**Kick-off memo: three-pole fuse switch disconnector for 60 mm busbars**

Panel builders need a hand-operated fuse switch disconnector that takes power from three horizontal busbars, feeds one outgoing cable, and lets an electrician isolate that cable and change its fuses. We plan for 50,000 units a year.

**Electrical duty**
- 500 V AC, 50 Hz, 125 A, with infrequent switching of mixed loads (AC-22B to IEC 60947-3) and 80 kA with fuses fitted.
- At least 8 mm through air between phases.

**What it must fit**
- Busbars at 60 mm centres, 12, 15, 20, 25 or 30 mm wide and 5 or 10 mm thick.
- Fuses of size 000 to IEC 60269-2: bodies up to 54 mm long and 21 mm wide, blades 6 mm thick and 15 mm deep, 78.5 mm over the blades, up to 9 W each.
- Stranded copper cable up to 50 mm² per phase, from below.

**Room**
- Units stand side by side on a 53 mm pitch.
- With the switch shut, at most 230 mm high, 135 mm in front of the bars' front face and 35 mm behind it.
- At most 0.8 kg without fuses.

**Use**
- It goes on and comes off the bars from the front, between neighbours, without tools or drilling.
- One hand switches it off with no more than 200 N, fuses fitted.
- Fuses change without tools.
- A wire seal can hold it shut.

**Safety**
- The closed front meets IP30.
- With the fuses out, a test finger must not touch parts that are still live from the bars. Nor may it reach the bars round the unit's top or bottom end.

The unit works indoors, in a switchboard. The choice of processes and suppliers is open.

# The design

**What the brief comes down to**

The hard limits are the 53 mm pitch, the 200 N pull and three fuses that give off 3 × 9 = 27 W. At 0.8 kg the weight is only 8 N, so the hand sets the mechanical loads. All positions below are measured from the middle of the unit on the bars' front face.

**Decisions**

1. **Two fuses above, one below.** Three bodies side by side need 3 × 21 = 63 mm, which is too wide. Three in a column need 3 × 78.5 = 235.5 mm, which is too high. With two above and one centrally below, the housing is 52 mm wide and 203 mm high over its end ledges.

2. **The fuses are the moving contacts.** A separate switch in series would add contacts and heat. Instead, the fuses sit in the cover and their blades leave the jaws, so each pole breaks twice.

3. **The cover is hinged at the bottom.** I estimate 90 N on each side of a blade, so at a dry friction of 0.25 a jaw holds 2 × 90 × 0.25 = 45 N. A straight pull on six jaws takes 270 N, which is too much. On a hinge the jaws' levers add up to 636 mm and the grip's is 175 mm, so the hand needs 45 × 636 / 175 = 164 N. At the 200 N limit each jaw holds 55 N, and the housing is loaded with 6 × 55 = 330 N.

4. **Copper carries the current, steel presses.** A jaw is bent from 1.8 mm copper. If its leaf gave the whole 90 N, the bend at its root would see 90 × 20.4 / 5.13 = 358 MPa, above the roughly 300 MPa that hard copper stands. Two steel wire springs on each jaw therefore give about two thirds of the force.

5. **Straps of 12 × 3 mm.** That is 36 mm², or 3.5 A/mm². The terminal tongues keep 29 mm² (4.3 A/mm²). At the rivet holes of all straps but the L1 feed 27 mm² remains, with the jaw's soldered base alongside. The L3 feed crosses behind the outgoing straps with about 9 mm of air to their rivet heads.

6. **Hooks and sprung feet instead of clamp screws.** Clamp screws need a tool. Three hooks rest on the bars' upper edges, and a coil spring presses each copper foot on its bar. Its rate is about 12 N/mm, and 7 mm of compression gives 85 N. This exceeds the 55 N jaw pull, but the pull acts beside the spring's axis: about the L2 foot's upper end it turns with 55 × 16.6 = 913 Nmm, against the spring's 85 × 7.9 = 672 Nmm. So the short L1 and L2 straps tilt on their bars during opening until the housing's floor stops them. Their springs must be stronger or stand nearer the jaws, and the contact is then to be tested. Clip-on spacers fill the hooks for 5 mm bars. A stepped latch springs out under the lowest bar, with one step for each width. Its rod comes forward under the cover, where a finger reaches it between neighbours.

7. **Guard walls follow the swing.** The upper rear corners of 54 mm bodies swing up to z = 68.0 and -11.1. The guards stand about 0.3 mm beyond, which keeps the jaws 58 mm apart inside, the most that the fuse standard allows. That leaves nothing for tolerances, which must still be worked out.

8. **An arc chamber for each pole.** Three slotted steel plates between fibre cheeks stand in front of each feed jaw to split and cool the arc. Moulded walls part the phases, and the upper poles vent through flues.

9. **The lower fuse needs a catch.** On closing, the lowest jaw, only 19.5 mm above the pivot, pushes its fuse upward. A sprung strip in the cover stops it, with one step for short bodies and one for long. Wire springs hold all three fuses by their lugs, so no tool is needed.

10. **Box terminals.** Behind the strap, the frame's window leaves 10.1 × 11 mm for the cable. An M6 screw at 4 Nm gives about 4 / (0.2 × 0.006) = 3,300 N. Taken as a simply supported beam, the threaded head sees 3,300 × 10.1 / 4 / 21.6 = 386 MPa, so the frame is hardened steel.

**Making 50,000 a year**

- *Housing, rear plate, cover, hoods, shields, latch, spacers:* injection moulded in flame-retardant PA6-GF30. This asks for draft, even walls, and slides for side windows and hooks.
- *Window:* moulded in clear polycarbonate, with a pane an even 2.2 mm thick.
- *Warning:* to be lasered into the housing after moulding; its black PA6-GF30 must be a grade that turns light under the laser.
- *Straps:* progressive die, then silvered. The inside bend radius is one thickness.
- *Jaws:* stamped and bent, with the rivet hole drilled after bending because it lies near the bends.
- *Terminal frames:* sintered, tapped and hardened, with straight walls along the pressing direction.
- *Arc plates and fibre cheeks:* stamped in one stroke.
- *Springs:* bent or coiled from stainless wire.
- *Bought:* 3 mm copper rivets, M6 × 16 socket set screws, 2.9 × 13 tapping screws.

**Order of assembly**

1. Rivet and solder the jaws to the straps and fit their springs. Put frames and screws on the outgoing straps.
2. From behind, lay in the outgoing straps, the coil springs, the feed straps and the latch.
3. Snap on the rear plate and drive its four screws.
4. From the front, drop in the arc chutes and snap on the three hoods.
5. Fit the wire springs and the window to the cover. Hook the cover on at 85°, the only angle at which it comes off.
6. Clip on spacers and shields.

**Check against the brief**

| Target | Verdict |
|---|---|
| 53 mm pitch | Met: 52 mm |
| Height 230 mm | Met: 207 mm over the shields |
| 135 mm in front, 35 mm behind | Met: 121.5 mm to the sealing eye, 31 mm to the shields |
| 0.8 kg | Met by estimate, 0.65 kg; to be weighed |
| Pull of 200 N | To be tested; by calculation it holds up to a friction of 0.30, but the force of the cover's detent has yet to be added |
| Bars 12 to 30 × 5 or 10 mm | Met for fit, with five latch steps, and spacers for thin bars; the latch's hold is missed, as its steps are too shallow |
| Fuses to 54 × 21 mm | To be tested; the upper bodies clear the middle hood by only 0.15 mm, so the moulding tolerances have to be added up first |
| Cable 50 mm² | Met: about 9 mm across, in a window of 10.1 × 11 mm |
| On and off the bars without tools | Met: hooks, and a latch pulled with about 10 N |
| Fuse change without tools | Met: wire springs hold the fuses, and the lower one's catch has a finger pad |
| Wire seal | Met: an eye with a 3 mm hole comes through the shut cover |
| 8 mm between phases | To be tested, also between the end plates of the upper fuses; from the L2 arc plates to a passing blade it is about 8.1 mm |
| IP30 at the front | To be tested; the cover's vents are 1.2 mm wide |
| Test finger | To be tested, at the live jaws and round the ends |
| 500 V, 125 A, AC-22B, 80 kA | To be tested, with temperature rise, once the busbar springs are changed; I expect about 42 W in all |

**Weak spots: one to be tested, one to be asked of the buyer, two must change**

- The open cover's stop bears only about 55 N at the grip. That holds the loaded cover, but not a leaning hand, which would slip into the switchboard as cover and fuses drop. Cheeks thick enough for that hand do not fit beside the terminals in the 52 mm width, so I propose a warning not to lean on it, and to lift it off before changing fuses. Whether that is enough is a question to the buyer, still unanswered. The warning isn't in the model yet; it is to stand in letters 3 mm high on the floors of the two upper fuse bays, each about 23 × 55 mm, which face the electrician only when the cover is open.
- Each jaw necks to about 22 mm² (5.8 A/mm²) at its spring slots and throat. If it runs too hot in the temperature-rise test, its copper must be thicker.
- The latch overlaps a bar's lower edge by only 1.2 mm. A stiff cable, or a hand lifting the cover, could push the unit up past it and off the live bars. The latch's steps must be deeper; how deep has to be worked out and tested, and the longer stroke must leave the wall between the outgoing L2 and L3 straps high enough for 8 mm of air.
- The busbar springs let the short L1 and L2 straps tilt on their bars during opening. They must be stronger or stand nearer the jaws.

I have yet to put the deeper latch steps, the changed busbar springs and the warning into the model that follows, and I will not release it until they are in and the buyer has answered.

design.py (build123d, millimetres) builds the pieces and their assembly, and ends with product, the parts list, where each made piece names the folder of its shop programs. Its other words: bodies: what moves as one, the first standing still; joins: how the copies of a body hold; joints: a tree, each at 0 in the pose drawn; after: joints that move first; holds_by: the pair that keeps a setting, or hand, or load; stops: copies that meet at the end of a range; couples: gears, screws, belts and cables; springs: their two ends; order: each copy with the way it comes from, and how far; show: about six seconds of the product at work; stands: false if it is held, hung or bolted down; mounted: what a wall, door or bench holds; part_of: the larger machine; limbs: a latch, tab or flap that bends as part of its piece; yearly: how many are made in a year; spec: the ratings, loads, sizes and flows of such a product; turn: leaves its place by turning; tools: tool points with their payload. Part 1 of 2:

FILE: design.py
"""Three-pole NH000 fuse switch disconnector for 60 mm busbars: 500 V, 125 A, cable outlet below."""
from math import cos, dist, radians, sin, sqrt

from build123d import *

# The large pieces share one origin: in the middle of the unit, on the busbars' front face. The front is -y.

DRAFT, WALL, SHEET = 0.5, 1.8, 1.6  # draft angle; walls of the housing; ribs and hoods

# Housing
HALF_W, LOW_W, HALF_H, STEP_Z = 26, 23.5, 97, -46.5  # below the step it is narrower, for the cover's cheeks
RIM, BACK = -76, -24
LEDGE_Y, LEDGE_Z, FLANGE_Y = -37.3, 101.6, -35  # ledge at each end, for the shield and the panel cover
LEVELS, LEVEL_SPANS = (32, 60, 70), ((-13, -3), (5, 15))
VENT_Y, VENT_PITCH, VENT_Z, VENT = -60.7, 4.5, (29.2, 49.6), (2, 17)
LOW_VENT_Y, LOW_VENT_Z, LOW_VENT = (-52, -47.5), -53.8, (2, 10)
OVALS, OVAL = ((-42.5, 79.5), (-68, 75.3), (-42.5, 39.3), (-47.6, -62.3), (-52.4, -62.3)), (3.4, 5)
SNAP_WINDOW, SNAP_Y, SPARE_Y, PLATE_SNAP_Y = (4.5, 2.6), -60.5, -70.5, -32.2
UPPER_SNAP, MIDDLE_SNAP, PLATE_SNAPS = 90.4, -40.3, (79.3, -29.3)
LOWER_SNAP, BARB, RELEASE_RAMP, FLOOR_SNAP = -74.5, 0.5, 0.75, (22.6, 6.5)
PRY_X, PRY = 10, (2.8, 1.5)  # notches for a screwdriver
TOP_FIELD = (15, -55.5)  # a sunk field on top: half its width, its front edge
FLOOR_F, FLOOR_B, REAR_WALLS = -45.7, -43.2, -34
SCREWS, SCREW_BOSS, SCREW_PILOT = ((0, 88), (0, 28), (-5.2, -26.3), (4, -61.3)), 6.4, 2.3
PIVOT, PIVOT_D, OPEN = (-65.6, -91.6), 5.2, 85  # of the cover
IN_W, IN_LOW, IN_H = HALF_W - WALL, LOW_W - WALL, HALF_H - WALL

# Fuses: NH000 to IEC 60269-2, bodies up to 54 x 21 and 8 under the blade, blades 6 x 15 and 78.5 over all, lug necks 6 wide from 35 above the blade's edge
FUSE_X, FUSE_Z, BLADE_Y, BLADE_H, BLADE_SLOT = 12.5, 40, -56, 15, 6.3
BODY_END, BODY_BACK, SHORT_BODY_END = 27, BLADE_Y + 8, 25.6
FUSES = ((-FUSE_X, FUSE_Z), (0, -FUSE_Z), (FUSE_X, FUSE_Z))  # L1, L2, L3
SEAT_B, SEAT_F, NECK = BLADE_Y - 35.3, BLADE_Y - 37.3, 3.3
CRADLE_Z, LUG_Z, CRADLE_Y = 13, 22.3, -104.5  # from the fuse's middle: the spring's rest, the upper lug's rest
CLIP_D, CLIP_R, CLIP_Y = 0.8, 1.3, -99.8
CLIP = ((1.2, 16.3), (2.7, 13.4), (5.25, 13.4), (5.85, 23.8), (4.4, 26.4), (6.1, 29.5))  # right half of the wire

# Guard walls: the upper ones stand clear of the arc on which each body's upper rear corner swings
GUARDS = [round(PIVOT[1] + dist(PIVOT, (BODY_BACK, z + BODY_END)) + 0.35, 1) for _, z in FUSES]
GUARD_T, GUARD_END, APRON_Y = 1.35, FLOOR_F - 2.6, -52
MIDDLE_GUARD, LOW_GUARD, LOWER_HOOD_Z = FUSE_Z - BODY_END - 0.15, -FUSE_Z - BODY_END - 0.4, -70
GUARD_SLANT = ((-77.5, MIDDLE_GUARD - 1.1), (-66, MIDDLE_GUARD), (-77.5, MIDDLE_GUARD))  # the upper bodies' lower ends swing past here
PHASE_WALL = (FUSE_Z - 29.4, FUSE_Z + 29.4)  # between the upper fuses, 10 mm of creepage round its ends

# Contacts: NH00 jaws, 56.5 +-1.5 apart inside at their roots, 3 to 5 open, tops level with the blade's
JAW_SPAN, JAW_W, JAW_T, JAW_GAP = 58, 9.5, 1.8, 4.8
JAW = ((4.9, -JAW_T / 2), ((JAW_GAP + JAW_T) / 2, -24), (4.6, -27.7))  # middle line of the right leaf
JAW_RELIEF = ((-12, 0), (-16, 2.6), (-21, 3.5))  # the edge toward the fuse falls back, beyond a test finger in the guard's slot
RING_D, RING_R, RING = 1.6, 2.5, ((6.1, -9.9), (5, -24.3))  # two steel rings give two thirds of a leaf's 90 N
RING_Z, RING_PITCH, RING_SLOT, RING_SLOT_Y = 0.3, 1.7, (4.4, 3.5, 0.8), -10.4
RIVET_HOLE = 3.1
FEED_JAWS = [(x, guard + GUARD_T + JAW_W / 2) for (x, _), guard in zip(FUSES, GUARDS)]
OUT_JAWS = [(x, z - JAW_SPAN - JAW_W) for x, z in FEED_JAWS]
FEED_SLOT, OUT_SLOT = 5.1, 7.3  # blade slots end so far past the jaw's middle

# Arc chambers, from the feed jaw's middle: three splitter plates between two fibre cheeks stand on ledges, under a cap of the hood
CHAMBER, FLUE, CHAMBER_T, FLUE_TOPS, BAFFLE_Y = (6.9, 3.9), 3.9, 1.5, (11, 13.1, 11), -54
ARC_PLATE = ((0, 7.3), (3, 5.9), (4.2, 4.4), (4.2, -4.4), (6.1, -4.4), (6.1, -2.5), (7, -2.5), (7, 1.5), (6.1, 1.5), (6.1, 4.8), (3.9, 7), (3.9, 9.4), (0, 9.4))
ARC_T, ARC_R, ARC_PITCH, ARC_COUNT = 0.8, 0.3, 2.2, 3
CHUTE_X, CHUTE_Y, CHUTE_Z, CHUTE_CHEEK, CHUTE_SLOT = 6.6, -75.8, -0.5, (7.7, 8.2), (0.9, 4.5)
CHUTE_B, CHUTE_F, CAP_T = CHUTE_Y + CHUTE_CHEEK[0] / 2, CHUTE_Y - CHUTE_CHEEK[0] / 2 - 0.1, 1.15

# Busbars: 60 mm system, bars 12 to 30 wide and 5 or 10 thick. The hooks rest on their upper edges
BAR_PITCH, BAR_TOP, BAR_WIDTHS, THICK_BAR, THIN_BAR = 60, 12.5, (12, 15, 20, 25, 30), 10, 5
BAR_TOPS = (BAR_TOP + BAR_PITCH, BAR_TOP, BAR_TOP - BAR_PITCH)
HOOK_W, HOOK_Y, HOOK_DROP, HOOK_ROOT = (14.5, 8.1, 14.5), 22.5, 9.7, 3
PLATE_F, TOWER_Y, WELL_W = -26, -0.5, 13.4
FOOT_GIVE, FOOT_TRAVEL, RECESS = 1, 2.2, 1  # a bar pushes a foot in to mid-stroke; the floor is sunk for the rest
LEAD_IN = ((0, -1.5), (1.1, 0.8 - HOOK_DROP), (1.8, -HOOK_DROP))  # of the faces that bear on the bar
HOOK = ((TOWER_Y - 1, 0), (THICK_BAR, 0), *[(THICK_BAR + y, z) for y, z in LEAD_IN], (HOOK_Y, -HOOK_DROP), (HOOK_Y, HOOK_ROOT, 3), (TOWER_Y - 1, HOOK_ROOT))
HOOK_POCKET = ((12.7, -8), (21.1, -8), (21.1, 1.4, 1.6), (11.6, 1.4))
FEET = ((-7.5, 65.7), (0, 4.1), (-7.5, -58))  # where the pressure springs stand
POST_Y, BAR_SPRING, LATCH_SPRING = -25.5, (1.3, 7.2), (0.55, 5)  # springs' seat; wire and outside
LATCH_X, LATCH_Z, LATCH_NECK, LATCH_STEP, LATCH_FLANGE = (3.2, 13), (-80.5, -50), (8.8, -66), 1.2, 1.5
LATCH_TAB, LATCH_TAB_Y = (18.5, -58), -4.5
LATCH_POST, LATCH_SEAT, LATCH_FLOOR = (7.65, -70.7), -16.5, 0.5
ROD, ROD_END, ROD_NOTCH = (18.8, 21.3, -54.5, -47), -84, (-82, -69, -56.5, -50.5)  # the latch's pull rod, under the cover
SPACER_W, TAIL_W, SPACER_PEG, SPACER_TAIL, PEG_L = 14, 6, (-4.3, -2.2), (-9.3, -8), 2.6

# Box terminals for 50 mm2, M6: gauges A9 and B9 of IEC 60947-1 enter
TERMINAL_PITCH, TERMINAL_Z, TONGUE_Y, TONGUE_W, CABLE_H, TERMINAL_SCREW = 14.8, -90.1, -55, 9.7, 11, 16
CAGE_W, CAGE_L, CAGE_T, CAGE_HEAD, CAGE_FLOOR, CAGE_TRAVEL = 13.1, 9.6, 1.5, 6, 3.8, 9.7
POCKET_W, POCKET_Z, ROOF_Z, ROOF_Y, ROOF_T = 13.8, -78.3, -82.6, TONGUE_Y - TERMINAL_SCREW - 0.3, 1.5
GUARD_Y, SWING_Z = -69.3, -87  # the lowest blade swings past the guard wall, and through the lower hood down to here
TERMINALS = (-TERMINAL_PITCH, 0, TERMINAL_PITCH)

# Straps, 12 x 3: the middle line (y, z), and the edges from the front as rows (z, left, right)
STRAP_W, STRAP_T, STRAP_Y, LEG_DROP, EAR = 12, 3, -43, 31.1, (15.2, -30)
PAD, RUN, FOOT, TONGUE = STRAP_Y + STRAP_T / 2, PLATE_F - STRAP_T / 2, FOOT_GIVE - STRAP_T / 2, TONGUE_Y + STRAP_T / 2
CAGE_WINDOW = (-0.3, STRAP_T + CABLE_H)  # from the tongue's front
RISER_Z, TONGUE_END, PAD_END, LANE_X = -82.7, -94.5, 81, 16.2
FOOT_TIP = ((FOOT, -62.7), (FOOT - 2.3, -67.6))  # the end of L3's foot is bent into its well, so that no bar butts on it
JOG = ((-37, 0), (-46, 2.6), (-55.3, 2.6), (-64.3, 0))  # L3's outgoing strap makes way for the pull rod


def row(z, x, width=STRAP_W):
    return z, x - width / 2, x + width / 2


def outgoing(x, *head):
    rows = (*head, row(-76, x), row(-77.5, x, TONGUE_W), row(TONGUE_END, x, TONGUE_W))
    return ((PAD, rows[0][0]), (PAD, RISER_Z), (TONGUE, RISER_Z), (TONGUE, TONGUE_END)), rows


def hooked(bar, *rows):
    return ((PAD + FOOT_GIVE, rows[0][0]), (PAD + FOOT_GIVE, bar - LEG_DROP), (FOOT, bar - LEG_DROP), (FOOT, bar - 0.5)), rows


FEED_STRAPS = (
    hooked(BAR_TOPS[0], row(PAD_END, -FUSE_X), row(79, -FUSE_X), (74, -23.3, -6.5), (69.8, -23.3, -6.5), row(69.6, -17.3), row(62, -17.3), (58, -23.3, -8),
           (50, -16.8, -1.5), row(46, FEET[0][0])),
    hooked(BAR_TOPS[1], row(0.2, 0, 10), row(-0.8, 0), row(-12, 0)),
    (((PAD, PAD_END), (PAD, 53), (RUN, 53), (RUN, BAR_TOPS[2] - 2), (FOOT, BAR_TOPS[2] - 2), *FOOT_TIP),
     (row(PAD_END, FUSE_X), row(68, FUSE_X), row(60, LANE_X), row(-25.5, LANE_X), (-32.5, -2, LANE_X + 6), (-34.5, -6.3, LANE_X + 6), (-37.8, -13.5, 14.6),
      row(-44.8, FEET[2][0]), row(-70, FEET[2][0]))))
OUT_STRAPS = (outgoing(TERMINALS[0], row(14, -FUSE_X), row(2.7, -FUSE_X), row(0.2, TERMINALS[0])),
              outgoing(TERMINALS[1], row(LOW_GUARD, 0)),
              outgoing(TERMINALS[2], row(14, FUSE_X), row(2.7, FUSE_X), row(0.2, TERMINALS[2]), *[row(z, TERMINALS[2] - jog) for z, jog in JOG]))

# Hoods
HOOD_Y, MIDDLE_Y = -75.8, -77.5
ARCH_PITCH, ARCH_R, ARCH_Z, SILL, SILL_Y = 15.3, 4.7, 87.6, (-22.9, 22.9, 88.7, 90.3), -78
EYE_X, EYE_R, EYE_Y, EYE_Z, EYE_HOLE, EYE_D = (16.1, 18.7), (96.5, 104.2), -121.5, -7.7, (-117, -4.3), 3  # sealing eye, on a fin that curves about the pivot
GRIP_EAR, GRIP_EAR_Y = ((19, -80.5), (LOW_W, -80.5), (LOW_W, -85), (HALF_W, -85), (HALF_W, -92), (19, -92)), -78  # notched for the cheek's swing

# Cover
FRONT, FRONT_R, EDGE_R, TOP, BOTTOM, COVER_B, COVER_T = -116, 2000, 0.8, 90.5, -71, -77, 2.4
BEVEL = ((-8, -0.25), (0.05, 0.6), (0.05, 3), (-8, 3))  # the strips beside the window fall back toward the edges
CHEEK_R, CHEEK_SLOT, GUIDE_ARC = 28.7, (7.9, 15.8), (-10, 80)  # from the pivot; the guide's start and sweep. The stop bears about 55 N at the grip
OPENING_W, OPENING_Z, PANE_T, PANE_SEAT = 19.3, 73.5, 2.2, 2.6
LEG_Z, LEG_W, LEG_CATCH = (39, -40.3), 6, -98  # the window's snap legs
GROOVE_Y, GROOVE_PITCH, GROOVE, GROOVE_TOP = -82, 4, (1.8, 0.7), 87.5
GROOVE_ENDS = (-75.5, -75, -74.3, -73.4, -72.3, -71.2, -70, -42, 40)
COVER_VENT_Z, COVER_VENT = (-3, 28, 59), (1.2, 28)
GRIP = ((-113.5, TOP), (-82, TOP), (-82.1, 88.4), (-88, 76.5), (-113.2, 76.5))
LABEL, LABEL_Y, LABEL_FIELD = (21.7, 87.7), -116.8, (25, 9)
EYE_SLOT, EYE_NOTCH = (EYE_X[0] - 0.2, OPENING_W - 0.4, -7.2, 3.8), (-8.3, 6.5)  # in the cover, in the window
DETENT = ((0.9, -85.9), (2.6, -85.9), (2.5, RIM), (2, RIM), (2, -74.25), (2.5, -73.65), (2.5, -73.2), (1.7, -71), (1.1, -71))  # right prong
DETENT_H, DETENT_Z, DETENT_ROOT, DETENT_SLOT, DETENT_GIVE = 3, 81, -83.3, (4.1, 4.6), 3.5
CATCH_X, CATCH_Y, CATCH_Z, CATCH_GIVE = (10.6, 11.9), (-108.8, -78.2), (SHORT_BODY_END + 0.2 - FUSE_Z, -4.2), 6  # the lower fuse's catch
NOSES, NOSE_Y, NOSE_TOP = ((9.6, CATCH_Z[0]), (8.6, BODY_END + 0.2 - FUSE_Z)), (-85.5, -82), -9.5  # its steps, for short and long bodies
SHUTTER, SHUTTER_Y = (-3, 3, -80.8, -76.6), -72.6  # shuts the lower hood's slot

# Shields
SHIELD_Z, SHIELD_T, SHIELD_Y, SKIRT_Y, SHIELD_FRONT = 98.5, 1.7, 31, 26, -39.5
SKIRT_Z = HOOK_DROP - BAR_TOPS[2] + BAR_WIDTHS[-1] + 0.5  # the skirts are short enough to let the widest bar in under the lowest hook
SHIELD_SLOT, SHIELD_SLOT_Y, SHIELD_SLOT_PITCH, SLIT_X, SLIT_Y = (21, 2.4), 7.2, 10, 15.5, 17.5
BEAD, PIP, PIP_D = ((-3.8, 0), (-2.6, 0.4), (-1.1, 0.4), (0, -0.7)), (10.2, -24.5), 1.2  # on the rear edge; a dimple in the tongue
FORK_X, FORK_Y, SHIELD_BARB = (13, 21.4), -35.3, 0.9
LIFT = LEDGE_Z + 0.1 + SHIELD_T


def box(u0, u1, v0, v1):
    return (u0, v0), (u1, v0), (u1, v1), (u0, v1)


def moved(outline, du, dv):
    return [(u + du, v + dv, *r) for u, v, *r in outline]


def both(*outlines):
    return [[(side * u, *rest) for u, *rest in outline] for outline in outlines for side in (1, -1)]


def whole(half):
    """The symmetric outline of which this is the right half."""
    return [(-u, *rest) for u, *rest in reversed(half) if u] + [point for point in half if point[0]]


def depth(y):
    return Plane.XZ.offset(-y)


def prism(plane, amount, *outlines, lean=0.0, mode=Mode.ADD):
    """Extrudes outlines (u, v, corner radius if any) from a plane. With lean, the draft, they narrow on their way; if it is negative they widen."""
    with BuildSketch(plane) as sketch:
        for outline in outlines:
            Polygon(*[point[:2] for point in outline], align=None)
            for u, v, radius in (point for point in outline if len(point) == 3):
                fillet(sketch.vertices().sort_by_distance((u, v, 0))[0], radius)
    solids = [Solid.extrude(face, plane.z_dir * amount) for face in sketch.sketch.faces()]
    if lean:
        solids = [s.draft(s.faces() - s.faces().filter_by(plane), plane, lean if amount > 0 else -lean) for s in solids]
    return add(solids, mode=mode)


def rib(y0, y1, *outlines, lean=DRAFT, mode=Mode.ADD):
    """Outlines (x, z), drafted from y0 to y1."""
    return prism(depth(y0), y0 - y1, *outlines, lean=lean, mode=mode)


def cut(y0, y1, *outlines, lean=DRAFT):
    rib(y0, y1, *outlines, lean=lean, mode=Mode.SUBTRACT)


def across(half, *outlines, lean=0.0, mode=Mode.ADD):
    """Outlines (y, z), from the middle to both sides."""
    for side in (1, -1):
        prism(Plane.YZ, side * half, *outlines, lean=lean, mode=mode)


def snap_arms(x, z, root, catch, reach, width=5.0, barb_w=2.2, ramp=0.0):
    """A springy arm at each side, from the depth root; its barb stands out to reach and bears at the depth catch. With a ramp it lets go."""
    way = 1 if catch > root else -1
    tip = catch + way * 2.5
    with BuildPart() as arm:
        rib(root, tip, box(x - SHEET, x + 1, z - width / 2, z + width / 2))
        prism(Plane.XY.offset(z - width), 2 * width, ((x, root), (x + 0.01 * abs(catch - root), catch), (x, tip), (x + 2, tip), (x + 2, root)), mode=Mode.SUBTRACT)
        prism(Plane.XY.offset(z - barb_w / 2), barb_w,
              ((x - 0.5, catch), (x, catch), (reach, catch + way * ramp), (reach, catch + way * (ramp + 0.4)), (x, tip), (x - 0.5, tip)))
        mirror(about=Plane.YZ)
    add(arm.part)


def bent(plane, line, thickness, radius, width):
    """A strip bent along its middle line."""
    with BuildSketch(plane) as section:
        with BuildLine():
            FilletPolyline(*line, radius=radius + thickness / 2)
        trace(line_width=thickness)
    extrude(section.sketch, width / 2, both=True)


def front(z, behind=0.0):
    """The point (y, z) on the cover's arched front."""
    return FRONT + FRONT_R - sqrt(FRONT_R**2 - (TOP - z) ** 2) + behind, z


def from_pivot(y, z, angle=0.0):
    """Where a point of the cover lies when it is open by this angle."""
    c, s = cos(radians(angle)), sin(radians(angle))
    return PIVOT[0] + y * c - z * s, PIVOT[1] + y * s + z * c


def inside(gap=0.0):
    """The housing's inner outline."""
    return whole(((IN_W - gap, IN_H - gap), (IN_W - gap, STEP_Z + WALL + gap), (IN_LOW - gap, STEP_Z + WALL + gap), (IN_LOW - gap, gap - IN_H)))


def chamber(gap, z0, z1):
    """Half an arc chamber with its flue, so far outside the inner face."""
    (half, knee), slant = CHAMBER, 0.4 * gap
    return (half + gap, z0), (half + gap, knee + slant), (FLUE + gap, knee + half - FLUE + slant), (FLUE + gap, z1)


def chamber_walls(jaw, z0, z1):
    return [moved(wall, *jaw) for wall in both((*chamber(CHAMBER_T, z0, z1), *chamber(0, z0, z1)[::-1]))]


def fork(end):
    """The walls round the middle phase, closed at the top, down to end."""
    jaw, top = FEED_JAWS[1], FLUE_TOPS[1]
    return *chamber_walls(jaw, end - jaw[1], top), moved(box(-FLUE - 1, FLUE + 1, top - CHAMBER_T, top), *jaw)


def stem(z0, z1):
    return box(-WALL / 2, WALL / 2, z0, z1)


def side_openings():
    """Vents and snap windows of the housing's right wall, as the slide's pins that form them."""
    with BuildSketch(Plane.YZ.offset(HALF_W)) as holes:
        with Locations([(VENT_Y, z) for z in VENT_Z]), GridLocations(VENT_PITCH, 0, 5, 1):
            SlotOverall(VENT[1], VENT[0], rotation=90)
        with Locations([(y, LOW_VENT_Z) for y in LOW_VENT_Y]):
            SlotOverall(LOW_VENT[1], LOW_VENT[0], rotation=90)
        with Locations(*OVALS):
            SlotOverall(OVAL[1], OVAL[0], rotation=90)
        with Locations([(y, z) for y in (SNAP_Y, SPARE_Y) for z in (UPPER_SNAP, MIDDLE_SNAP)], [(PLATE_SNAP_Y, z) for z in PLATE_SNAPS], (SNAP_Y, LOWER_SNAP)):
            Rectangle(*SNAP_WINDOW)
    return [Solid.extrude(f, ((IN_W if f.center().Z > STEP_Z else IN_LOW) - HALF_W - 0.3, 0, 0)) for f in holes.sketch.faces()]


CABLE_ENTRIES = [box(x - CAGE_W / 2 + CAGE_T, x + CAGE_W / 2 - CAGE_T, TONGUE_Y + STRAP_T, TONGUE_Y + STRAP_T + CABLE_H) for x in TERMINALS]


def terminal_pockets(mode=Mode.ADD):
    """Each guides a terminal frame, and is open above it for the strap."""
    for y, top in ((ROOF_Y, TERMINAL_Z + CAGE_L / 2 + 0.4), (TONGUE_Y, POCKET_Z)):
        rib(FLOOR_B, y, *[box(x - POCKET_W / 2, x + POCKET_W / 2, -IN_H, top) for x in TERMINALS], mode=mode)


def spring_post(x, z, y, seat, spigot, length):
    rib(FLOOR_B - RECESS, y, box(x - SHEET / 2, x + SHEET / 2, z - seat / 2, z + seat / 2))
    rib(y, y + length, box(x - 0.55, x + 0.55, z - spigot / 2, z + spigot / 2))


def widened(x0, x1, z0, z1, gap):
    return box(x0 - gap, x1 + gap, z0 - gap, z1 + gap)


def make_housing():
    with BuildPart() as housing:
        # Body: the ends lean in toward the front, the sides are formed by slides
        end = ((BACK, HALF_H + 0.3), (RIM, HALF_H - 0.2))
        ledge = ((BACK, LEDGE_Z), (LEDGE_Y, LEDGE_Z - 0.15), (LEDGE_Y, HALF_H), (BACK, HALF_H))
        across(LOW_W, (*end, *[(y, -z) for y, z in end[::-1]]), ledge, [(y, -z) for y, z in ledge])
        across(HALF_W, (*end, (RIM, STEP_Z), (BACK, STEP_Z)), *[box(FLANGE_Y, BACK, s * (LEDGE_Z - WALL), s * (LEDGE_Z - 0.15)) for s in (1, -1)],
               box(FLANGE_Y, BACK, -HALF_H - 0.1, -IN_H))
        cut(FLOOR_F, RIM, inside(), lean=-DRAFT)
        cut(FLOOR_B, BACK, inside(), lean=-DRAFT)
        cut(LEDGE_Y + WALL, BACK, *[box(-IN_LOW + 0.1, IN_LOW - 0.1, s * (IN_H - 1), s * (LEDGE_Z - 2)) for s in (1, -1)], lean=-DRAFT)
        cut(RIM, RIM + PRY[1], *both(*[box(PRY_X - PRY[0] / 2, PRY_X + PRY[0] / 2, s * IN_H, s * LEDGE_Z) for s in (1, -1)]), lean=0)
        across(TOP_FIELD[0], box(LEDGE_Y, TOP_FIELD[1], HALF_H - 0.15, HALF_H + 1), mode=Mode.SUBTRACT)
        # Arc chambers with ledges for the chutes; the upper ones have flues to the arches
        rib(FLOOR_F, CHUTE_F, *fork(GUARDS[1] + GUARD_T + 0.1))
        for jaw in FEED_JAWS[::2]:
            rib(FLOOR_F, CHUTE_F, *chamber_walls(jaw, 0.1 - JAW_W / 2, FLUE_TOPS[0]))
            rib(FLOOR_F, HOOD_Y + SHEET, *[moved(wall, *jaw) for wall in both(box(FLUE, FLUE + CHAMBER_T, FLUE_TOPS[0] - 1, IN_H + 0.7 - jaw[1]))])
        rib(FLOOR_F, CHUTE_B, *[moved(ledge, *jaw) for jaw in FEED_JAWS for ledge in both(box(6.1, 7.6, -4.4, -1.8), box(6.1, 7.6, 2.4, 3.9))])
        # Phase walls before and behind the floor
        lane, flue_top = (CHAMBER[0], CHAMBER[0] + CHAMBER_T), FEED_JAWS[1][1] + FLUE_TOPS[1] - 1
        rib(FLOOR_F, MIDDLE_Y + SHEET, stem(flue_top, PHASE_WALL[0] + 1))
        rib(FLOOR_F, SEAT_B + 0.3, stem(*PHASE_WALL))
        rib(FLOOR_F, HOOD_Y + SHEET, stem(FUSE_Z, DETENT_Z - 4), *both(box(*lane, -IN_H - 0.7, LOWER_HOOD_Z)))
        rib(FLOOR_F, GUARD_Y, *both(box(*lane, ROOF_Z, LOW_GUARD)))
        jogged = [(lane[side] - jog, z) for side, way in ((0, 1), (1, -1)) for z, jog in ((-20, 0), *JOG, (POCKET_Z, 0))[::way]]
        rib(FLOOR_B, REAR_WALLS, jogged, box(-lane[1], -lane[0], POCKET_Z, -20), stem(flue_top, IN_H + 0.5))
        rib(FLOOR_B, REAR_WALLS + 1.5, *fork(-21))
        for y, top in ((REAR_WALLS, POCKET_Z + 1), (REAR_WALLS + 1.5, ROOF_Z)):
            rib(FLOOR_B, y, *both(box(POCKET_W / 2, TERMINAL_PITCH - POCKET_W / 2, 1.5 - LEDGE_Z, top)))
        # Terminal pockets under a roof with key holes, cable entries
        rib(FLOOR_F, ROOF_Y - ROOF_T, box(-IN_LOW - 0.8, IN_LOW + 0.8, -IN_H - 0.8, ROOF_Z))
        terminal_pockets(Mode.SUBTRACT)
        with Locations([depth(ROOF_Y).location * Pos(x, TERMINAL_Z) for x in TERMINALS]):
            Cylinder(2.25, 2 * ROOF_T, mode=Mode.SUBTRACT)
        prism(Plane.XY.offset(0.4 - IN_H), -3, *CABLE_ENTRIES, mode=Mode.SUBTRACT)
        # Ribs that part the bare cable ends and keep a finger from the frames
        rib(LEDGE_Y, TONGUE_Y, *both(*[box(x0, x1, 1.2 - LEDGE_Z, -IN_H - 0.5) for x0, x1 in ((5.7, TERMINAL_PITCH - 5.7), (TERMINAL_PITCH + 5.7, LOW_W - 1.3))]))
        # Windows that key the jaws, and for the middle hood's long arms and the pull rod; room for the two short feed straps to give
        for jaws, ring in ((FEED_JAWS, RING_Z), (OUT_JAWS, -RING_Z)):
            cut(FLOOR_B, FLOOR_F, *[moved(window, *jaw) for jaw in jaws for window in (box(-5.9, 5.9, -4.85, 4.85), box(-6.85, 6.85, ring - 1.9, ring + 1.9))], lean=0)
        cut(FLOOR_B, FLOOR_F, *both(moved(box(-2.3, 0.45, -2.8, 2.8), *FLOOR_SNAP)), widened(*ROD, 0.15), lean=0)
        cut(FLOOR_B, FLOOR_B - RECESS, box(-23.7, -1.1, 41, PAD_END + 0.5), whole(((6.4, -19), (6.4, -0.7), (5.2, 0.5))), lean=0)
        # Spring posts and screw bosses
        rib(FLOOR_B - RECESS, REAR_WALLS, moved(box(0, -FEET[0][0], -SHEET / 2, SHEET / 2), *FEET[0]))
        for x, z in FEET:
            spring_post(x, z, POST_Y, BAR_SPRING[1], 4.3, 16)
            rib(FLOOR_B - RECESS, POST_Y, box(x, x + 4.5, z - SHEET / 2, z + SHEET / 2))
        spring_post(*LATCH_POST, LATCH_SEAT, LATCH_SPRING[1] + 0.4, 3.2, 7)
        with Locations([Location((x, FLOOR_B, z), (-90, 0, 0)) for x, z in SCREWS]):
            Cone(SCREW_BOSS / 2, SCREW_BOSS / 2 - 0.2, PLATE_F - FLOOR_B, align=(Align.CENTER, Align.CENTER, Align.MIN))
            Cylinder(SCREW_PILOT / 2, PLATE_F - FLOOR_B, align=(Align.CENTER, Align.CENTER, Align.MIN), mode=Mode.SUBTRACT)
        # Each side: vents, level lines, pivot, the rib on which the open cover rests, and the arc that keeps its cheek on the pivot
        with BuildPart(mode=Mode.SUBTRACT):
            add(side_openings())
            prism(Plane.YZ.offset(HALF_W), -0.2, *[box(-y - 0.2, -y + 0.2, *span) for y in LEVELS for span in LEVEL_SPANS])
            mirror(about=Plane.YZ)
        with BuildPart():
            with BuildSketch(Plane.YZ.offset(LOW_W)):
                Polygon((RIM, -86), *[from_pivot(y, CHEEK_SLOT[0] + relief, OPEN) for y, relief in ((5, 0.3), (9.3, 0), (12.5, 0), (12.6, 1.1))], (RIM, -80.5), align=None)
                with Locations(PIVOT):
                    Circle(PIVOT_D / 2)
                with BuildLine():
                    CenterArc(PIVOT, CHEEK_R + 0.3 + WALL / 2, *GUIDE_ARC)
                trace(line_width=WALL)
            extrude(amount=HALF_W - LOW_W)
            mirror(about=Plane.YZ)
    return housing.part


def latch_outline(gap=0.0):
    return (widened(*LATCH_X, LATCH_Z[0], LATCH_NECK[1], gap), widened(LATCH_NECK[0], LATCH_X[1], *LATCH_Z, gap),
            widened(LATCH_NECK[0], *LATCH_TAB, LATCH_Z[1], gap))


SCREW_SHAFT = moved(box(-SCREW_BOSS / 2, SCREW_BOSS / 2, -SCREW_BOSS / 2, SCREW_BOSS / 2), *SCREWS[-1])
SPACER_SEATS = [moved(box(-TAIL_W / 2 - 0.3, TAIL_W / 2 + 0.3, z0 - 0.2, z1 + 0.2), 0, top) for top in BAR_TOPS for z0, z1 in (SPACER_PEG, (-HOOK_DROP, SPACER_TAIL[1]))]


def make_rear_plate():
    wells = [box(x - WELL_W / 2, x + WELL_W / 2, top - drop, top) for (x, _), top, drop in zip(FEET, BAR_TOPS, (LEG_DROP + 2.1, LEG_DROP + 2.1, 21.6))]
    towers = [box(well[0][0] - WALL, half + 0.4, well[0][1] - WALL, top + HOOK_ROOT + 0.4) for well, half, top in zip(wells, HOOK_W, BAR_TOPS)]
    with BuildPart() as plate:
        rib(PLATE_F, BACK, inside(0.1), box(-FORK_X[1] + 0.1, FORK_X[1] - 0.1, -HALF_H - 0.5, HALF_H + 0.5), lean=0)
        # A tower for each foot, a guide for the latch, a shaft for the lowest screw
        rib(BACK, TOWER_Y, *towers, box(1, HOOK_W[2] + 0.4, LATCH_Z[0] - 2.3, LATCH_TAB[1]))
        cut(PLATE_F, TOWER_Y, *wells, box(1, HOOK_W[0] - 1.4, wells[0][0][1], BAR_TOPS[0]), *latch_outline(0.25))
        cut(PLATE_F, TOWER_Y - 2, box(1, HOOK_W[2] - 1.4, BAR_TOPS[2] - 0.6, BAR_TOPS[2] + 1.6), box(1, LATCH_NECK[0] - 1.8, -56.5, BAR_TOPS[2]))
        cut(TOWER_Y, BACK, SCREW_SHAFT)
        prism(Plane.YZ.offset(wells[2][0][0]), WELL_W, moved(((PLATE_F, 2.6), (PLATE_F, -1), (PLATE_F + 3.4, -1)), 0, BAR_TOPS[2]), mode=Mode.SUBTRACT)
        # Hooks, cored from both sides, with a hole for the spacer's peg and a channel for its tail
        for half, top in zip(HOOK_W, BAR_TOPS):
            across(half, moved(HOOK, 0, top), lean=DRAFT)
            for side in (1, -1):
                prism(Plane.YZ.offset(side), side * half, moved(HOOK_POCKET, 0, top), lean=-DRAFT, mode=Mode.SUBTRACT)
        cut(HOOK_Y, THICK_BAR, *SPACER_SEATS)
        # Ribs that carry the straps, part L3 from L2 and stop the terminal frames
        rib(PLATE_F, STRAP_Y + STRAP_T, box(8, 17, 78, 79.6), box(-20, -9.5, 10, 11.6), box(-20, -9.5, 1, 2.6), box(8.6, 10.1, -25.4, 2.5), box(8.6, 10.1, 10, 16),
            *both(box(14.5, 20, -75.6, -74)), box(-0.6, 2.7, -69.2, -67.6), box(-5, 2.7, -76.8, -75.2))
        rib(PLATE_F, REAR_WALLS + 0.2, box(-11, 9.5, -22.8, -21.3), box(8.6, 10.1, 2, 10.5))
        rib(PLATE_F, TONGUE_Y + CAGE_WINDOW[1] + CAGE_FLOOR, *[moved(box(-4, 4, -SHEET / 2, SHEET / 2), x, TERMINAL_Z) for x in TERMINALS])
        for z in PLATE_SNAPS:
            snap_arms(IN_W - 0.1, z, PLATE_F, PLATE_SNAP_Y + SNAP_WINDOW[0] / 2 - 0.1, IN_W + BARB)
        with Locations([depth(BACK).location * Pos(x, z) for x, z in SCREWS]):
            Cylinder(1.6, 2 * (BACK - PLATE_F), mode=Mode.SUBTRACT)
    return plate.part


def make_latch():
    """Each step catches under a bar of one width. With the cover open, a finger in the rod's notch draws it back."""
    steps = [BAR_TOPS[2] - width - 0.3 for width in BAR_WIDTHS]
    nose = [point for k, z in enumerate(steps) for point in ((k * LATCH_STEP, z), ((k + 1) * LATCH_STEP, z))]
    flange, (x0, x1) = PLATE_F - LATCH_FLANGE, LATCH_X
    with BuildPart() as latch:
        rib(PLATE_F, len(steps) * LATCH_STEP, *latch_outline())
        prism(Plane.YZ, HALF_W, ((0, 0), *nose, (nose[-1][0], -HALF_H), (HOOK_Y, -HALF_H), (HOOK_Y, 0)), mode=Mode.SUBTRACT)
        cut(LATCH_TAB_Y, HOOK_Y, box(x1 + 1, HALF_W, -HALF_H, 0), lean=0)
        cut(TOWER_Y - 0.5, HOOK_Y, box(0, HALF_W, LATCH_TAB[1] - 0.5, 0), lean=0)
        chamfer(latch.edges().filter_by(Axis.X).filter_by(lambda e: abs(e.center().Y - LATCH_TAB_Y) < 0.01).sort_by(Axis.Z)[0], 1.5)
        rib(PLATE_F, flange, *latch_outline(), box(x0, x1, LATCH_Z[0] - LATCH_FLANGE, LATCH_NECK[1]), box(LATCH_NECK[0], *ROD[1:]), lean=0)
        for y, z0, z1 in ((LATCH_FLOOR, LATCH_POST[1] - 3.2, LATCH_POST[1] + 3.2), (3, -79, -75.4)):
            cut(flange, y, box(x0 + 1.4, x1 - 1.4, z0, z1))
        cut(flange, LATCH_TAB_Y - 1.5, box(LATCH_NECK[0] + 1.3, LATCH_TAB[0] - 1.5, LATCH_TAB[1] + 1.5, LATCH_Z[1] - 1.5))
        # Pull rod
        rib(flange, ROD_END, box(*ROD))
        across(HALF_W, [(*corner, 1) for corner in box(*ROD_NOTCH)], mode=Mode.SUBTRACT)
    return latch.part


def make_spacer():
    """Fills a hook for 5 mm bars. Its peg takes the bar's drag, and its tail snaps behind the hook."""
    low, high = SPACER_TAIL
    thin, thick = ([(bar, -0.3), *[(bar + y, z) for y, z in LEAD_IN]] for bar in (THIN_BAR, THICK_BAR))
    with BuildPart() as spacer:
        across(SPACER_W / 2, thin + thick[::-1], lean=DRAFT)
        across(TAIL_W / 2, box(THICK_BAR - 1, THICK_BAR + PEG_L, *SPACER_PEG),
               ((THICK_BAR, low), (HOOK_Y + 1.8, low), (HOOK_Y + 1.8, high), (HOOK_Y + 0.4, high + 0.75), (HOOK_Y + 0.05, high + 0.75), (HOOK_Y + 0.05, high), (THICK_BAR, high)), lean=DRAFT)
        for side in (1, -1):
            prism(Plane.YZ.offset(side * 0.8), side * SPACER_W / 2, ((6.6, -1.8), (7.4, -7.5), (9.3, -7.5), (8.5, -1.8)), lean=-DRAFT, mode=Mode.SUBTRACT)
    return spacer.part


def make_shield():
    """Reach-round shield: its fork takes the housing's ledge, and two barbs drop before it."""
    step, under, tongue = BACK + 0.2, SHIELD_Z - SHIELD_T, LIFT - SHIELD_T
    with BuildPart() as shield:
        across(HALF_W, ((step, under), (step, SHIELD_Z), *moved(BEAD, SHIELD_Y, SHIELD_Z), (SHIELD_Y, under)))
        prism(Plane.XY.offset(under), SKIRT_Z - under, *both(box(HALF_W - SHIELD_T, HALF_W, step, SKIRT_Y)), lean=DRAFT)
        prism(Plane.XY.offset(SHIELD_Z), LIFT - SHIELD_Z, box(-LOW_W, LOW_W, step, step + WALL), lean=DRAFT)
        prism(Plane.XY.offset(tongue), SHIELD_T, whole(((0, SHIELD_FRONT + 1.5), (3.3, SHIELD_FRONT + 1.5), (3.3, SHIELD_FRONT), (LOW_W - 0.1, SHIELD_FRONT), (LOW_W - 0.1, step + 1), (0, step + 1))))
        for x in (FORK_X[0], -FORK_X[1]):  # the tips are sloped, to find their way under the ledge
            prism(Plane.YZ.offset(x), FORK_X[1] - FORK_X[0],
                  moved(((FORK_Y, -SHIELD_T), (step + 1, -SHIELD_T), (step + 1, 0), (FORK_Y + 3, 0), (FORK_Y, -0.9)), 0, LEDGE_Z - 2.05))
        for x in (4, -11):
            prism(Plane.YZ.offset(x), 7, ((SHIELD_FRONT, tongue), (LEDGE_Y - 0.1, tongue), (LEDGE_Y - 0.1, LEDGE_Z - SHIELD_BARB), (LEDGE_Y - 0.4, LEDGE_Z - SHIELD_BARB)))
        # Vents, slits and the break-off grooves that lead to them
        with BuildSketch(Plane.XY.offset(under)):
            with Locations((0, SHIELD_SLOT_Y)), GridLocations(0, SHIELD_SLOT_PITCH, 1, 3):
                SlotOverall(*SHIELD_SLOT)
            with Locations((SLIT_X, SHIELD_Y), (-SLIT_X, SHIELD_Y)):
                SlotOverall(2 * (SHIELD_Y - SLIT_Y), SHIELD_SLOT[1], rotation=90)
        extrude(amount=2 * SHIELD_T, mode=Mode.SUBTRACT)
        with Locations((*PIP, LIFT)):
            Cylinder(PIP_D / 2, 0.6, mode=Mode.SUBTRACT)
        cut(SLIT_Y + 1, -9, *both(((SLIT_X + 0.3, SHIELD_Z), (SLIT_X + 0.3, SHIELD_Z - 0.7), (SLIT_X + 4, SHIELD_Z))), lean=0)
    return shield.part


def blade_slots(jaws, end, mode=Mode.SUBTRACT):
    """Slots that guide the blades into these jaws: open toward the fuse, and so far past the jaw's middle."""
    rib(BLADE_Y + 1, CHUTE_F - CAP_T, *[box(x - BLADE_SLOT / 2, x + BLADE_SLOT / 2, z + end, z - 1.5 * end) for x, z in jaws], lean=-DRAFT, mode=mode)


def chute_rooms(under, *phases):
    """The hollows of the caps, into which the arc chambers' walls reach."""
    cut(under, CHUTE_F, *[moved(whole(chamber(CHAMBER_T - 0.15, -JAW_W / 2, FLUE_TOPS[n] + 0.1)), *FEED_JAWS[n]) for n in phases])


def chute_caps(under, *phases):
    rib(under, CHUTE_F - CAP_T, *[moved(whole(chamber(CHAMBER_T + 0.85, -JAW_W / 2 - GUARD_T, FLUE_TOPS[n] + 1.4)), *FEED_JAWS[n]) for n in phases])
    chute_rooms(under, *phases)
    blade_slots([FEED_JAWS[n] for n in phases], FEED_SLOT)


HOOD_CATCH, FLOOR_CATCH = SNAP_Y - SNAP_WINDOW[0] / 2 + 0.1, FLOOR_B + 0.2
LOWER_CATCH = HOOD_CATCH - RELEASE_RAMP / 3
WALL_SLOT = box(-WALL / 2, WALL / 2, *PHASE_WALL)  # the drafted wall passes it with play


def make_upper_hood():
    under, half, guard = HOOD_Y + SHEET, IN_W - 0.1, GUARDS[0]
    with BuildPart() as hood:
        rib(under, HOOD_Y, whole(((half, guard), (half, IN_H + 0.05, 1))), lean=0)
        rib(HOOD_Y, SILL_Y, box(*SILL), lean=0)
        with BuildSketch(depth(under)):
            with Locations((0, ARCH_Z)), GridLocations(ARCH_PITCH, 0, 3, 1):
                Circle(ARCH_R)
            Polygon(*box(-half, half, 0, ARCH_Z), align=None, mode=Mode.SUBTRACT)
        extrude(amount=under - SILL_Y, taper=-DRAFT, mode=Mode.SUBTRACT)
        cut(under, HOOD_Y, box(-DETENT_SLOT[0] / 2, DETENT_SLOT[0] / 2, DETENT_Z - DETENT_SLOT[1] / 2, DETENT_Z + DETENT_SLOT[1] / 2), lean=0)  # for the cover's detent
        # Guard walls toward the fuses, a baffle in each flue, and caps over the arc chutes
        rib(under, GUARD_END, *both(box(WALL / 2 + 0.3, half, guard, guard + GUARD_T)))
        rib(under, BAFFLE_Y, *[moved(box(-FLUE, FLUE, FLUE_TOPS[0] + 0.1, FLUE_TOPS[0] + 1.4), *jaw) for jaw in FEED_JAWS[::2]])
        chute_caps(under, 0, 2)
        cut(under, HOOD_Y, WALL_SLOT, lean=0)
        snap_arms(half, UPPER_SNAP, under, HOOD_CATCH, IN_W + 0.15 + BARB, width=3.6)
    return hood.part


def make_middle_hood():
    """Covers the three middle jaws. Its eye comes out through the shut cover, which a seal then holds."""
    under, half, guard = MIDDLE_Y + SHEET, IN_W - 0.8, GUARDS[1]
    with BuildPart() as hood:
        # Plate, guard walls and the cap over the arc chute
        rib(under, MIDDLE_Y, box(-half, half, guard, MIDDLE_GUARD), *both(box(half - 6, half, MIDDLE_SNAP - 2.5, 0)), lean=0)
        rib(under, GUARD_END, box(-half, half, guard, guard + GUARD_T))
        for y, thick in ((APRON_Y, GUARD_T), (GUARD_SLANT[1][0], 2.1)):
            rib(under, y, *both(box(WALL / 2 + 0.3, half, MIDDLE_GUARD - thick, MIDDLE_GUARD)))
        across(half, GUARD_SLANT, mode=Mode.SUBTRACT)
        rib(under, under + 6, *both(box(half - 6, half - 6 + SHEET, MIDDLE_SNAP - 2.5, guard + 0.5)))
        chute_caps(under, 1)
        blade_slots(OUT_JAWS[::2], -OUT_SLOT)
        cut(MIDDLE_Y, under, WALL_SLOT, lean=0)
        # Sealing eye
        with BuildPart():
            with BuildSketch(Plane.YZ):
                with Locations(PIVOT):
                    Circle(EYE_R[1])
                    Circle(EYE_R[0], mode=Mode.SUBTRACT)
                Polygon(*box(EYE_Y, MIDDLE_Y, EYE_Z, FUSE_Z), align=None, mode=Mode.INTERSECT)
                with Locations(EYE_HOLE):
                    Circle(EYE_D / 2, mode=Mode.SUBTRACT)
            extrude(amount=HALF_W)
            fillet(edges().filter_by(Axis.X).group_by(Axis.Y)[0], 1.5)
            rib(MIDDLE_Y, EYE_Y, box(*EYE_X, -FUSE_Z, FUSE_Z), mode=Mode.INTERSECT)
        # Two arms catch in the side walls, with shoulders that centre them; two long ones catch behind the floor
        snap_arms(half, MIDDLE_SNAP, under, HOOD_CATCH, IN_W + 0.15 + BARB)
        rib(HOOD_CATCH, HOOD_CATCH + 1, *both(box(half - 0.5, IN_W, MIDDLE_SNAP - 2.2, MIDDLE_SNAP + 2.2)), lean=0)
        cut(under, MIDDLE_Y, *both(moved(box(0, WALL, -3, 3), *FLOOR_SNAP)), lean=0)
        snap_arms(*FLOOR_SNAP, under, FLOOR_CATCH, IN_W - 0.4, barb_w=4)
    return hood.part


def make_lower_hood():
    """Covers the lowest jaw and the terminals, and comes off by its ears for wiring."""
    under, half, top = HOOD_Y + SHEET, IN_LOW - 0.1, LOWER_HOOD_Z
    with BuildPart() as hood:
        rib(under, HOOD_Y, whole(((half, top), (half, 0.3 - IN_H, 1), (17, 0.3 - IN_H), (15.5, 1.1 - IN_H))), lean=0)
        cut(under, HOOD_Y, box(SHUTTER[0] - 0.5, SHUTTER[1] + 0.5, top, SWING_Z), lean=0)  # the blade's end swings through here
        rib(RIM, GRIP_EAR_Y, *both(GRIP_EAR), lean=0)
        prism(Plane.XY.offset(GRIP_EAR[-1][1]), GRIP_EAR[0][1] - GRIP_EAR[-1][1], *both(((17, HOOD_Y), (19, GRIP_EAR_Y), (half, GRIP_EAR_Y), (half, HOOD_Y))))
        rib(under, APRON_Y, *both(box(CHAMBER[0] + CHAMBER_T + 0.2, half, top - GUARD_T, top)))
        snap_arms(half, LOWER_SNAP, under, LOWER_CATCH, IN_LOW + 0.15 + BARB, width=4, ramp=RELEASE_RAMP)
    return hood.part


def hollow(profile, half, plane, lean):
    """A room of this side profile, whose two ends are drafted about a plane."""
    room = Solid.extrude(profile.moved(Pos(X=-half)), (2 * half, 0, 0))
    return room.draft(room.faces().filter_by(Axis.X), plane, lean)


def cover_room():
    with BuildSketch(Plane.YZ) as profile:
        with BuildLine():
            ThreePointArc(front(74.3, COVER_T), front(0, COVER_T), front(-66.5, COVER_T))
            Polyline(front(-66.5, COVER_T), (-105, -66.6), (-105, -70.2))
            ThreePointArc((-105, -70.2), (-93.4, -73.7), (COVER_B, -75.6))
            Polyline((COVER_B, -75.6), (COVER_B, -LIFT), (BACK, -LIFT), (BACK, LIFT), (SILL_Y - 0.3, LIFT), (SILL_Y - 0.3, TOP - 1.8),
                     (-80.5, TOP - 1.9), (-87.2, 74.6), front(74.3, COVER_T))
        make_face()
    return hollow(profile.sketch.face(), HALF_W - COVER_T - 0.25, depth(FRONT), DRAFT)


def grip_pocket():
    with BuildSketch(Plane.YZ) as profile:
        Polygon(*GRIP, align=None)
    return hollow(profile.sketch.face(), HALF_W - 2, Plane.XY.offset(TOP), -2 * DRAFT)


def arched(near, far, z0, z1, half, mode=Mode.ADD):
    """A slab that follows the cover's front, from near to far behind it."""
    with BuildSketch(Plane.YZ) as profile:
        with BuildLine():
            for behind in (near, far):
                ThreePointArc(front(z0, behind), front((z0 + z1) / 2, behind), front(z1, behind))
            for z in (z0, z1):
                Line(front(z, near), front(z, far))
        make_face()
    return extrude(profile.sketch, half, both=True, mode=mode)


def at_fuses(*outlines):
    return [moved(outline, *fuse) for fuse in FUSES for outline in outlines]


OPENING = box(-OPENING_W, OPENING_W, BOTTOM + 4, OPENING_Z)
LIP_WINDOWS = at_fuses(*both(box(5.2, 6.6, LUG_Z - 2.5, LUG_Z)))
LEG_WINDOWS = both(*[box(OPENING_W - 1, OPENING_W + 2, z - LEG_W / 2 - 0.4, z + LEG_W / 2 + 0.4) for z in LEG_Z])
WEB_POCKET = whole(((OPENING_W - 0.4, PHASE_WALL[0] - 0.1), (OPENING_W - 0.4, -18.2), (12.3, -18.2), (12.3, -0.7)))
CATCH_ROOM = ((10, CATCH_Z[0]), (10, CATCH_Z[0] - 1.2), (13.2, CATCH_Z[0] - 1.2), (13.2, CATCH_Z[1] + 1.2), (10, CATCH_Z[1] + 1.2),
              (10, CATCH_Z[1]), (CATCH_X[1], CATCH_Z[1]), (CATCH_X[1], CATCH_Z[0]))
LIP_Y = CLIP_Y - CLIP_D / 2 - 0.1


def fuse_seats():
    """The webs behind the window: slotted plates take the fuses' lugs, cradles their springs."""
    wide, rest = OPENING_W + 3, CLIP_Y + CLIP_D / 2
    with BuildPart() as seats:
        rib(SEAT_B, FRONT, box(-wide + 1, wide - 1, BOTTOM + 3.3, OPENING_Z + 1.5), lean=-DRAFT)
        cut(FRONT, SEAT_B, *both(box(1.2, wide, FUSE_Z - 27, OPENING_Z + 2), box(12.5, wide, -27, -20)), box(-10.5, 10.5, CRADLE_Z - FUSE_Z, -2.5),
            box(-wide, wide, -51, CRADLE_Z - FUSE_Z - WALL), box(-5.6, 5.6, -66, -50))
        cut(FRONT, CRADLE_Y, box(-10, 10, CRADLE_Z - FUSE_Z - 3, CRADLE_Z - FUSE_Z + 1))
        cut(FRONT, -110.4, box(-15.5, 15.5, 2, FUSE_Z - 26.5))
        cut(FRONT, -106.2, *both(box(16.3, wide, BOTTOM, -66.8)))
        rib(SEAT_B, FRONT, *both(box(17.7, wide - 1, 12, 26.5)))
        rib(SEAT_B, SEAT_F, *at_fuses(*both(((NECK, -27.5), (12, -27.5), (12, -16.5), (5.5, -16.5), (NECK, -19))),
                                      whole(((12, CRADLE_Z - 1), (12, 28.3), (4.8, 28.3), (NECK, 26.8), (NECK, LUG_Z)))), lean=0)
        rib(SEAT_B, CRADLE_Y, *[moved(box(-12, 12, CRADLE_Z - WALL, CRADLE_Z), *fuse) for fuse in FUSES[::2]], *at_fuses(*both(box(6.1, 7.7, CRADLE_Z - 1, 19))))
        rib(SEAT_F, rest, *at_fuses(box(-6.5, 6.5, CRADLE_Z - 0.5, CRADLE_Z + 1), box(-1, 1, CRADLE_Z, LUG_Z), *both(box(5.4, 7.7, LUG_Z + 1, LUG_Z + 2.5))))
        rib(SEAT_F, LIP_Y - 1.2, *at_fuses(*both(box(2.5, 5.4, LUG_Z - 2.5, LUG_Z))))
        rib(LIP_Y, LIP_Y - 1.2, *at_fuses(*both(box(5, 5.65, LUG_Z - 2.3, LUG_Z - 0.2))), lean=0)
        cut(LIP_Y, SEAT_B, *LIP_WINDOWS, lean=-DRAFT)
        cut(FRONT, SEAT_B, box(7.6, 10.5, CATCH_Z[0] - 1.4, -2.5))  # frees the catch from the seat
        bracket = ((wide - 1, 4.9), (15.5, 4.9), (15.5, 2), (16.9, 2), (16.9, 3.5), (wide - 1, 3.5))
        rib(SEAT_B, -108.5, *both(*[[(x, LEG_Z[1] + s * z) for x, z in bracket] for s in (1, -1)]))
        arched(PANE_SEAT, 40, BOTTOM, TOP, OPENING_W + 0.9, Mode.INTERSECT)
    return seats.part


def cover_vents():
    return [box(y - COVER_VENT[0] / 2, y + COVER_VENT[0] / 2, z - COVER_VENT[1] / 2, z + COVER_VENT[1] / 2)
            for y in (GROOVE_Y - k * GROOVE_PITCH for k in range(7)) for z in COVER_VENT_Z]
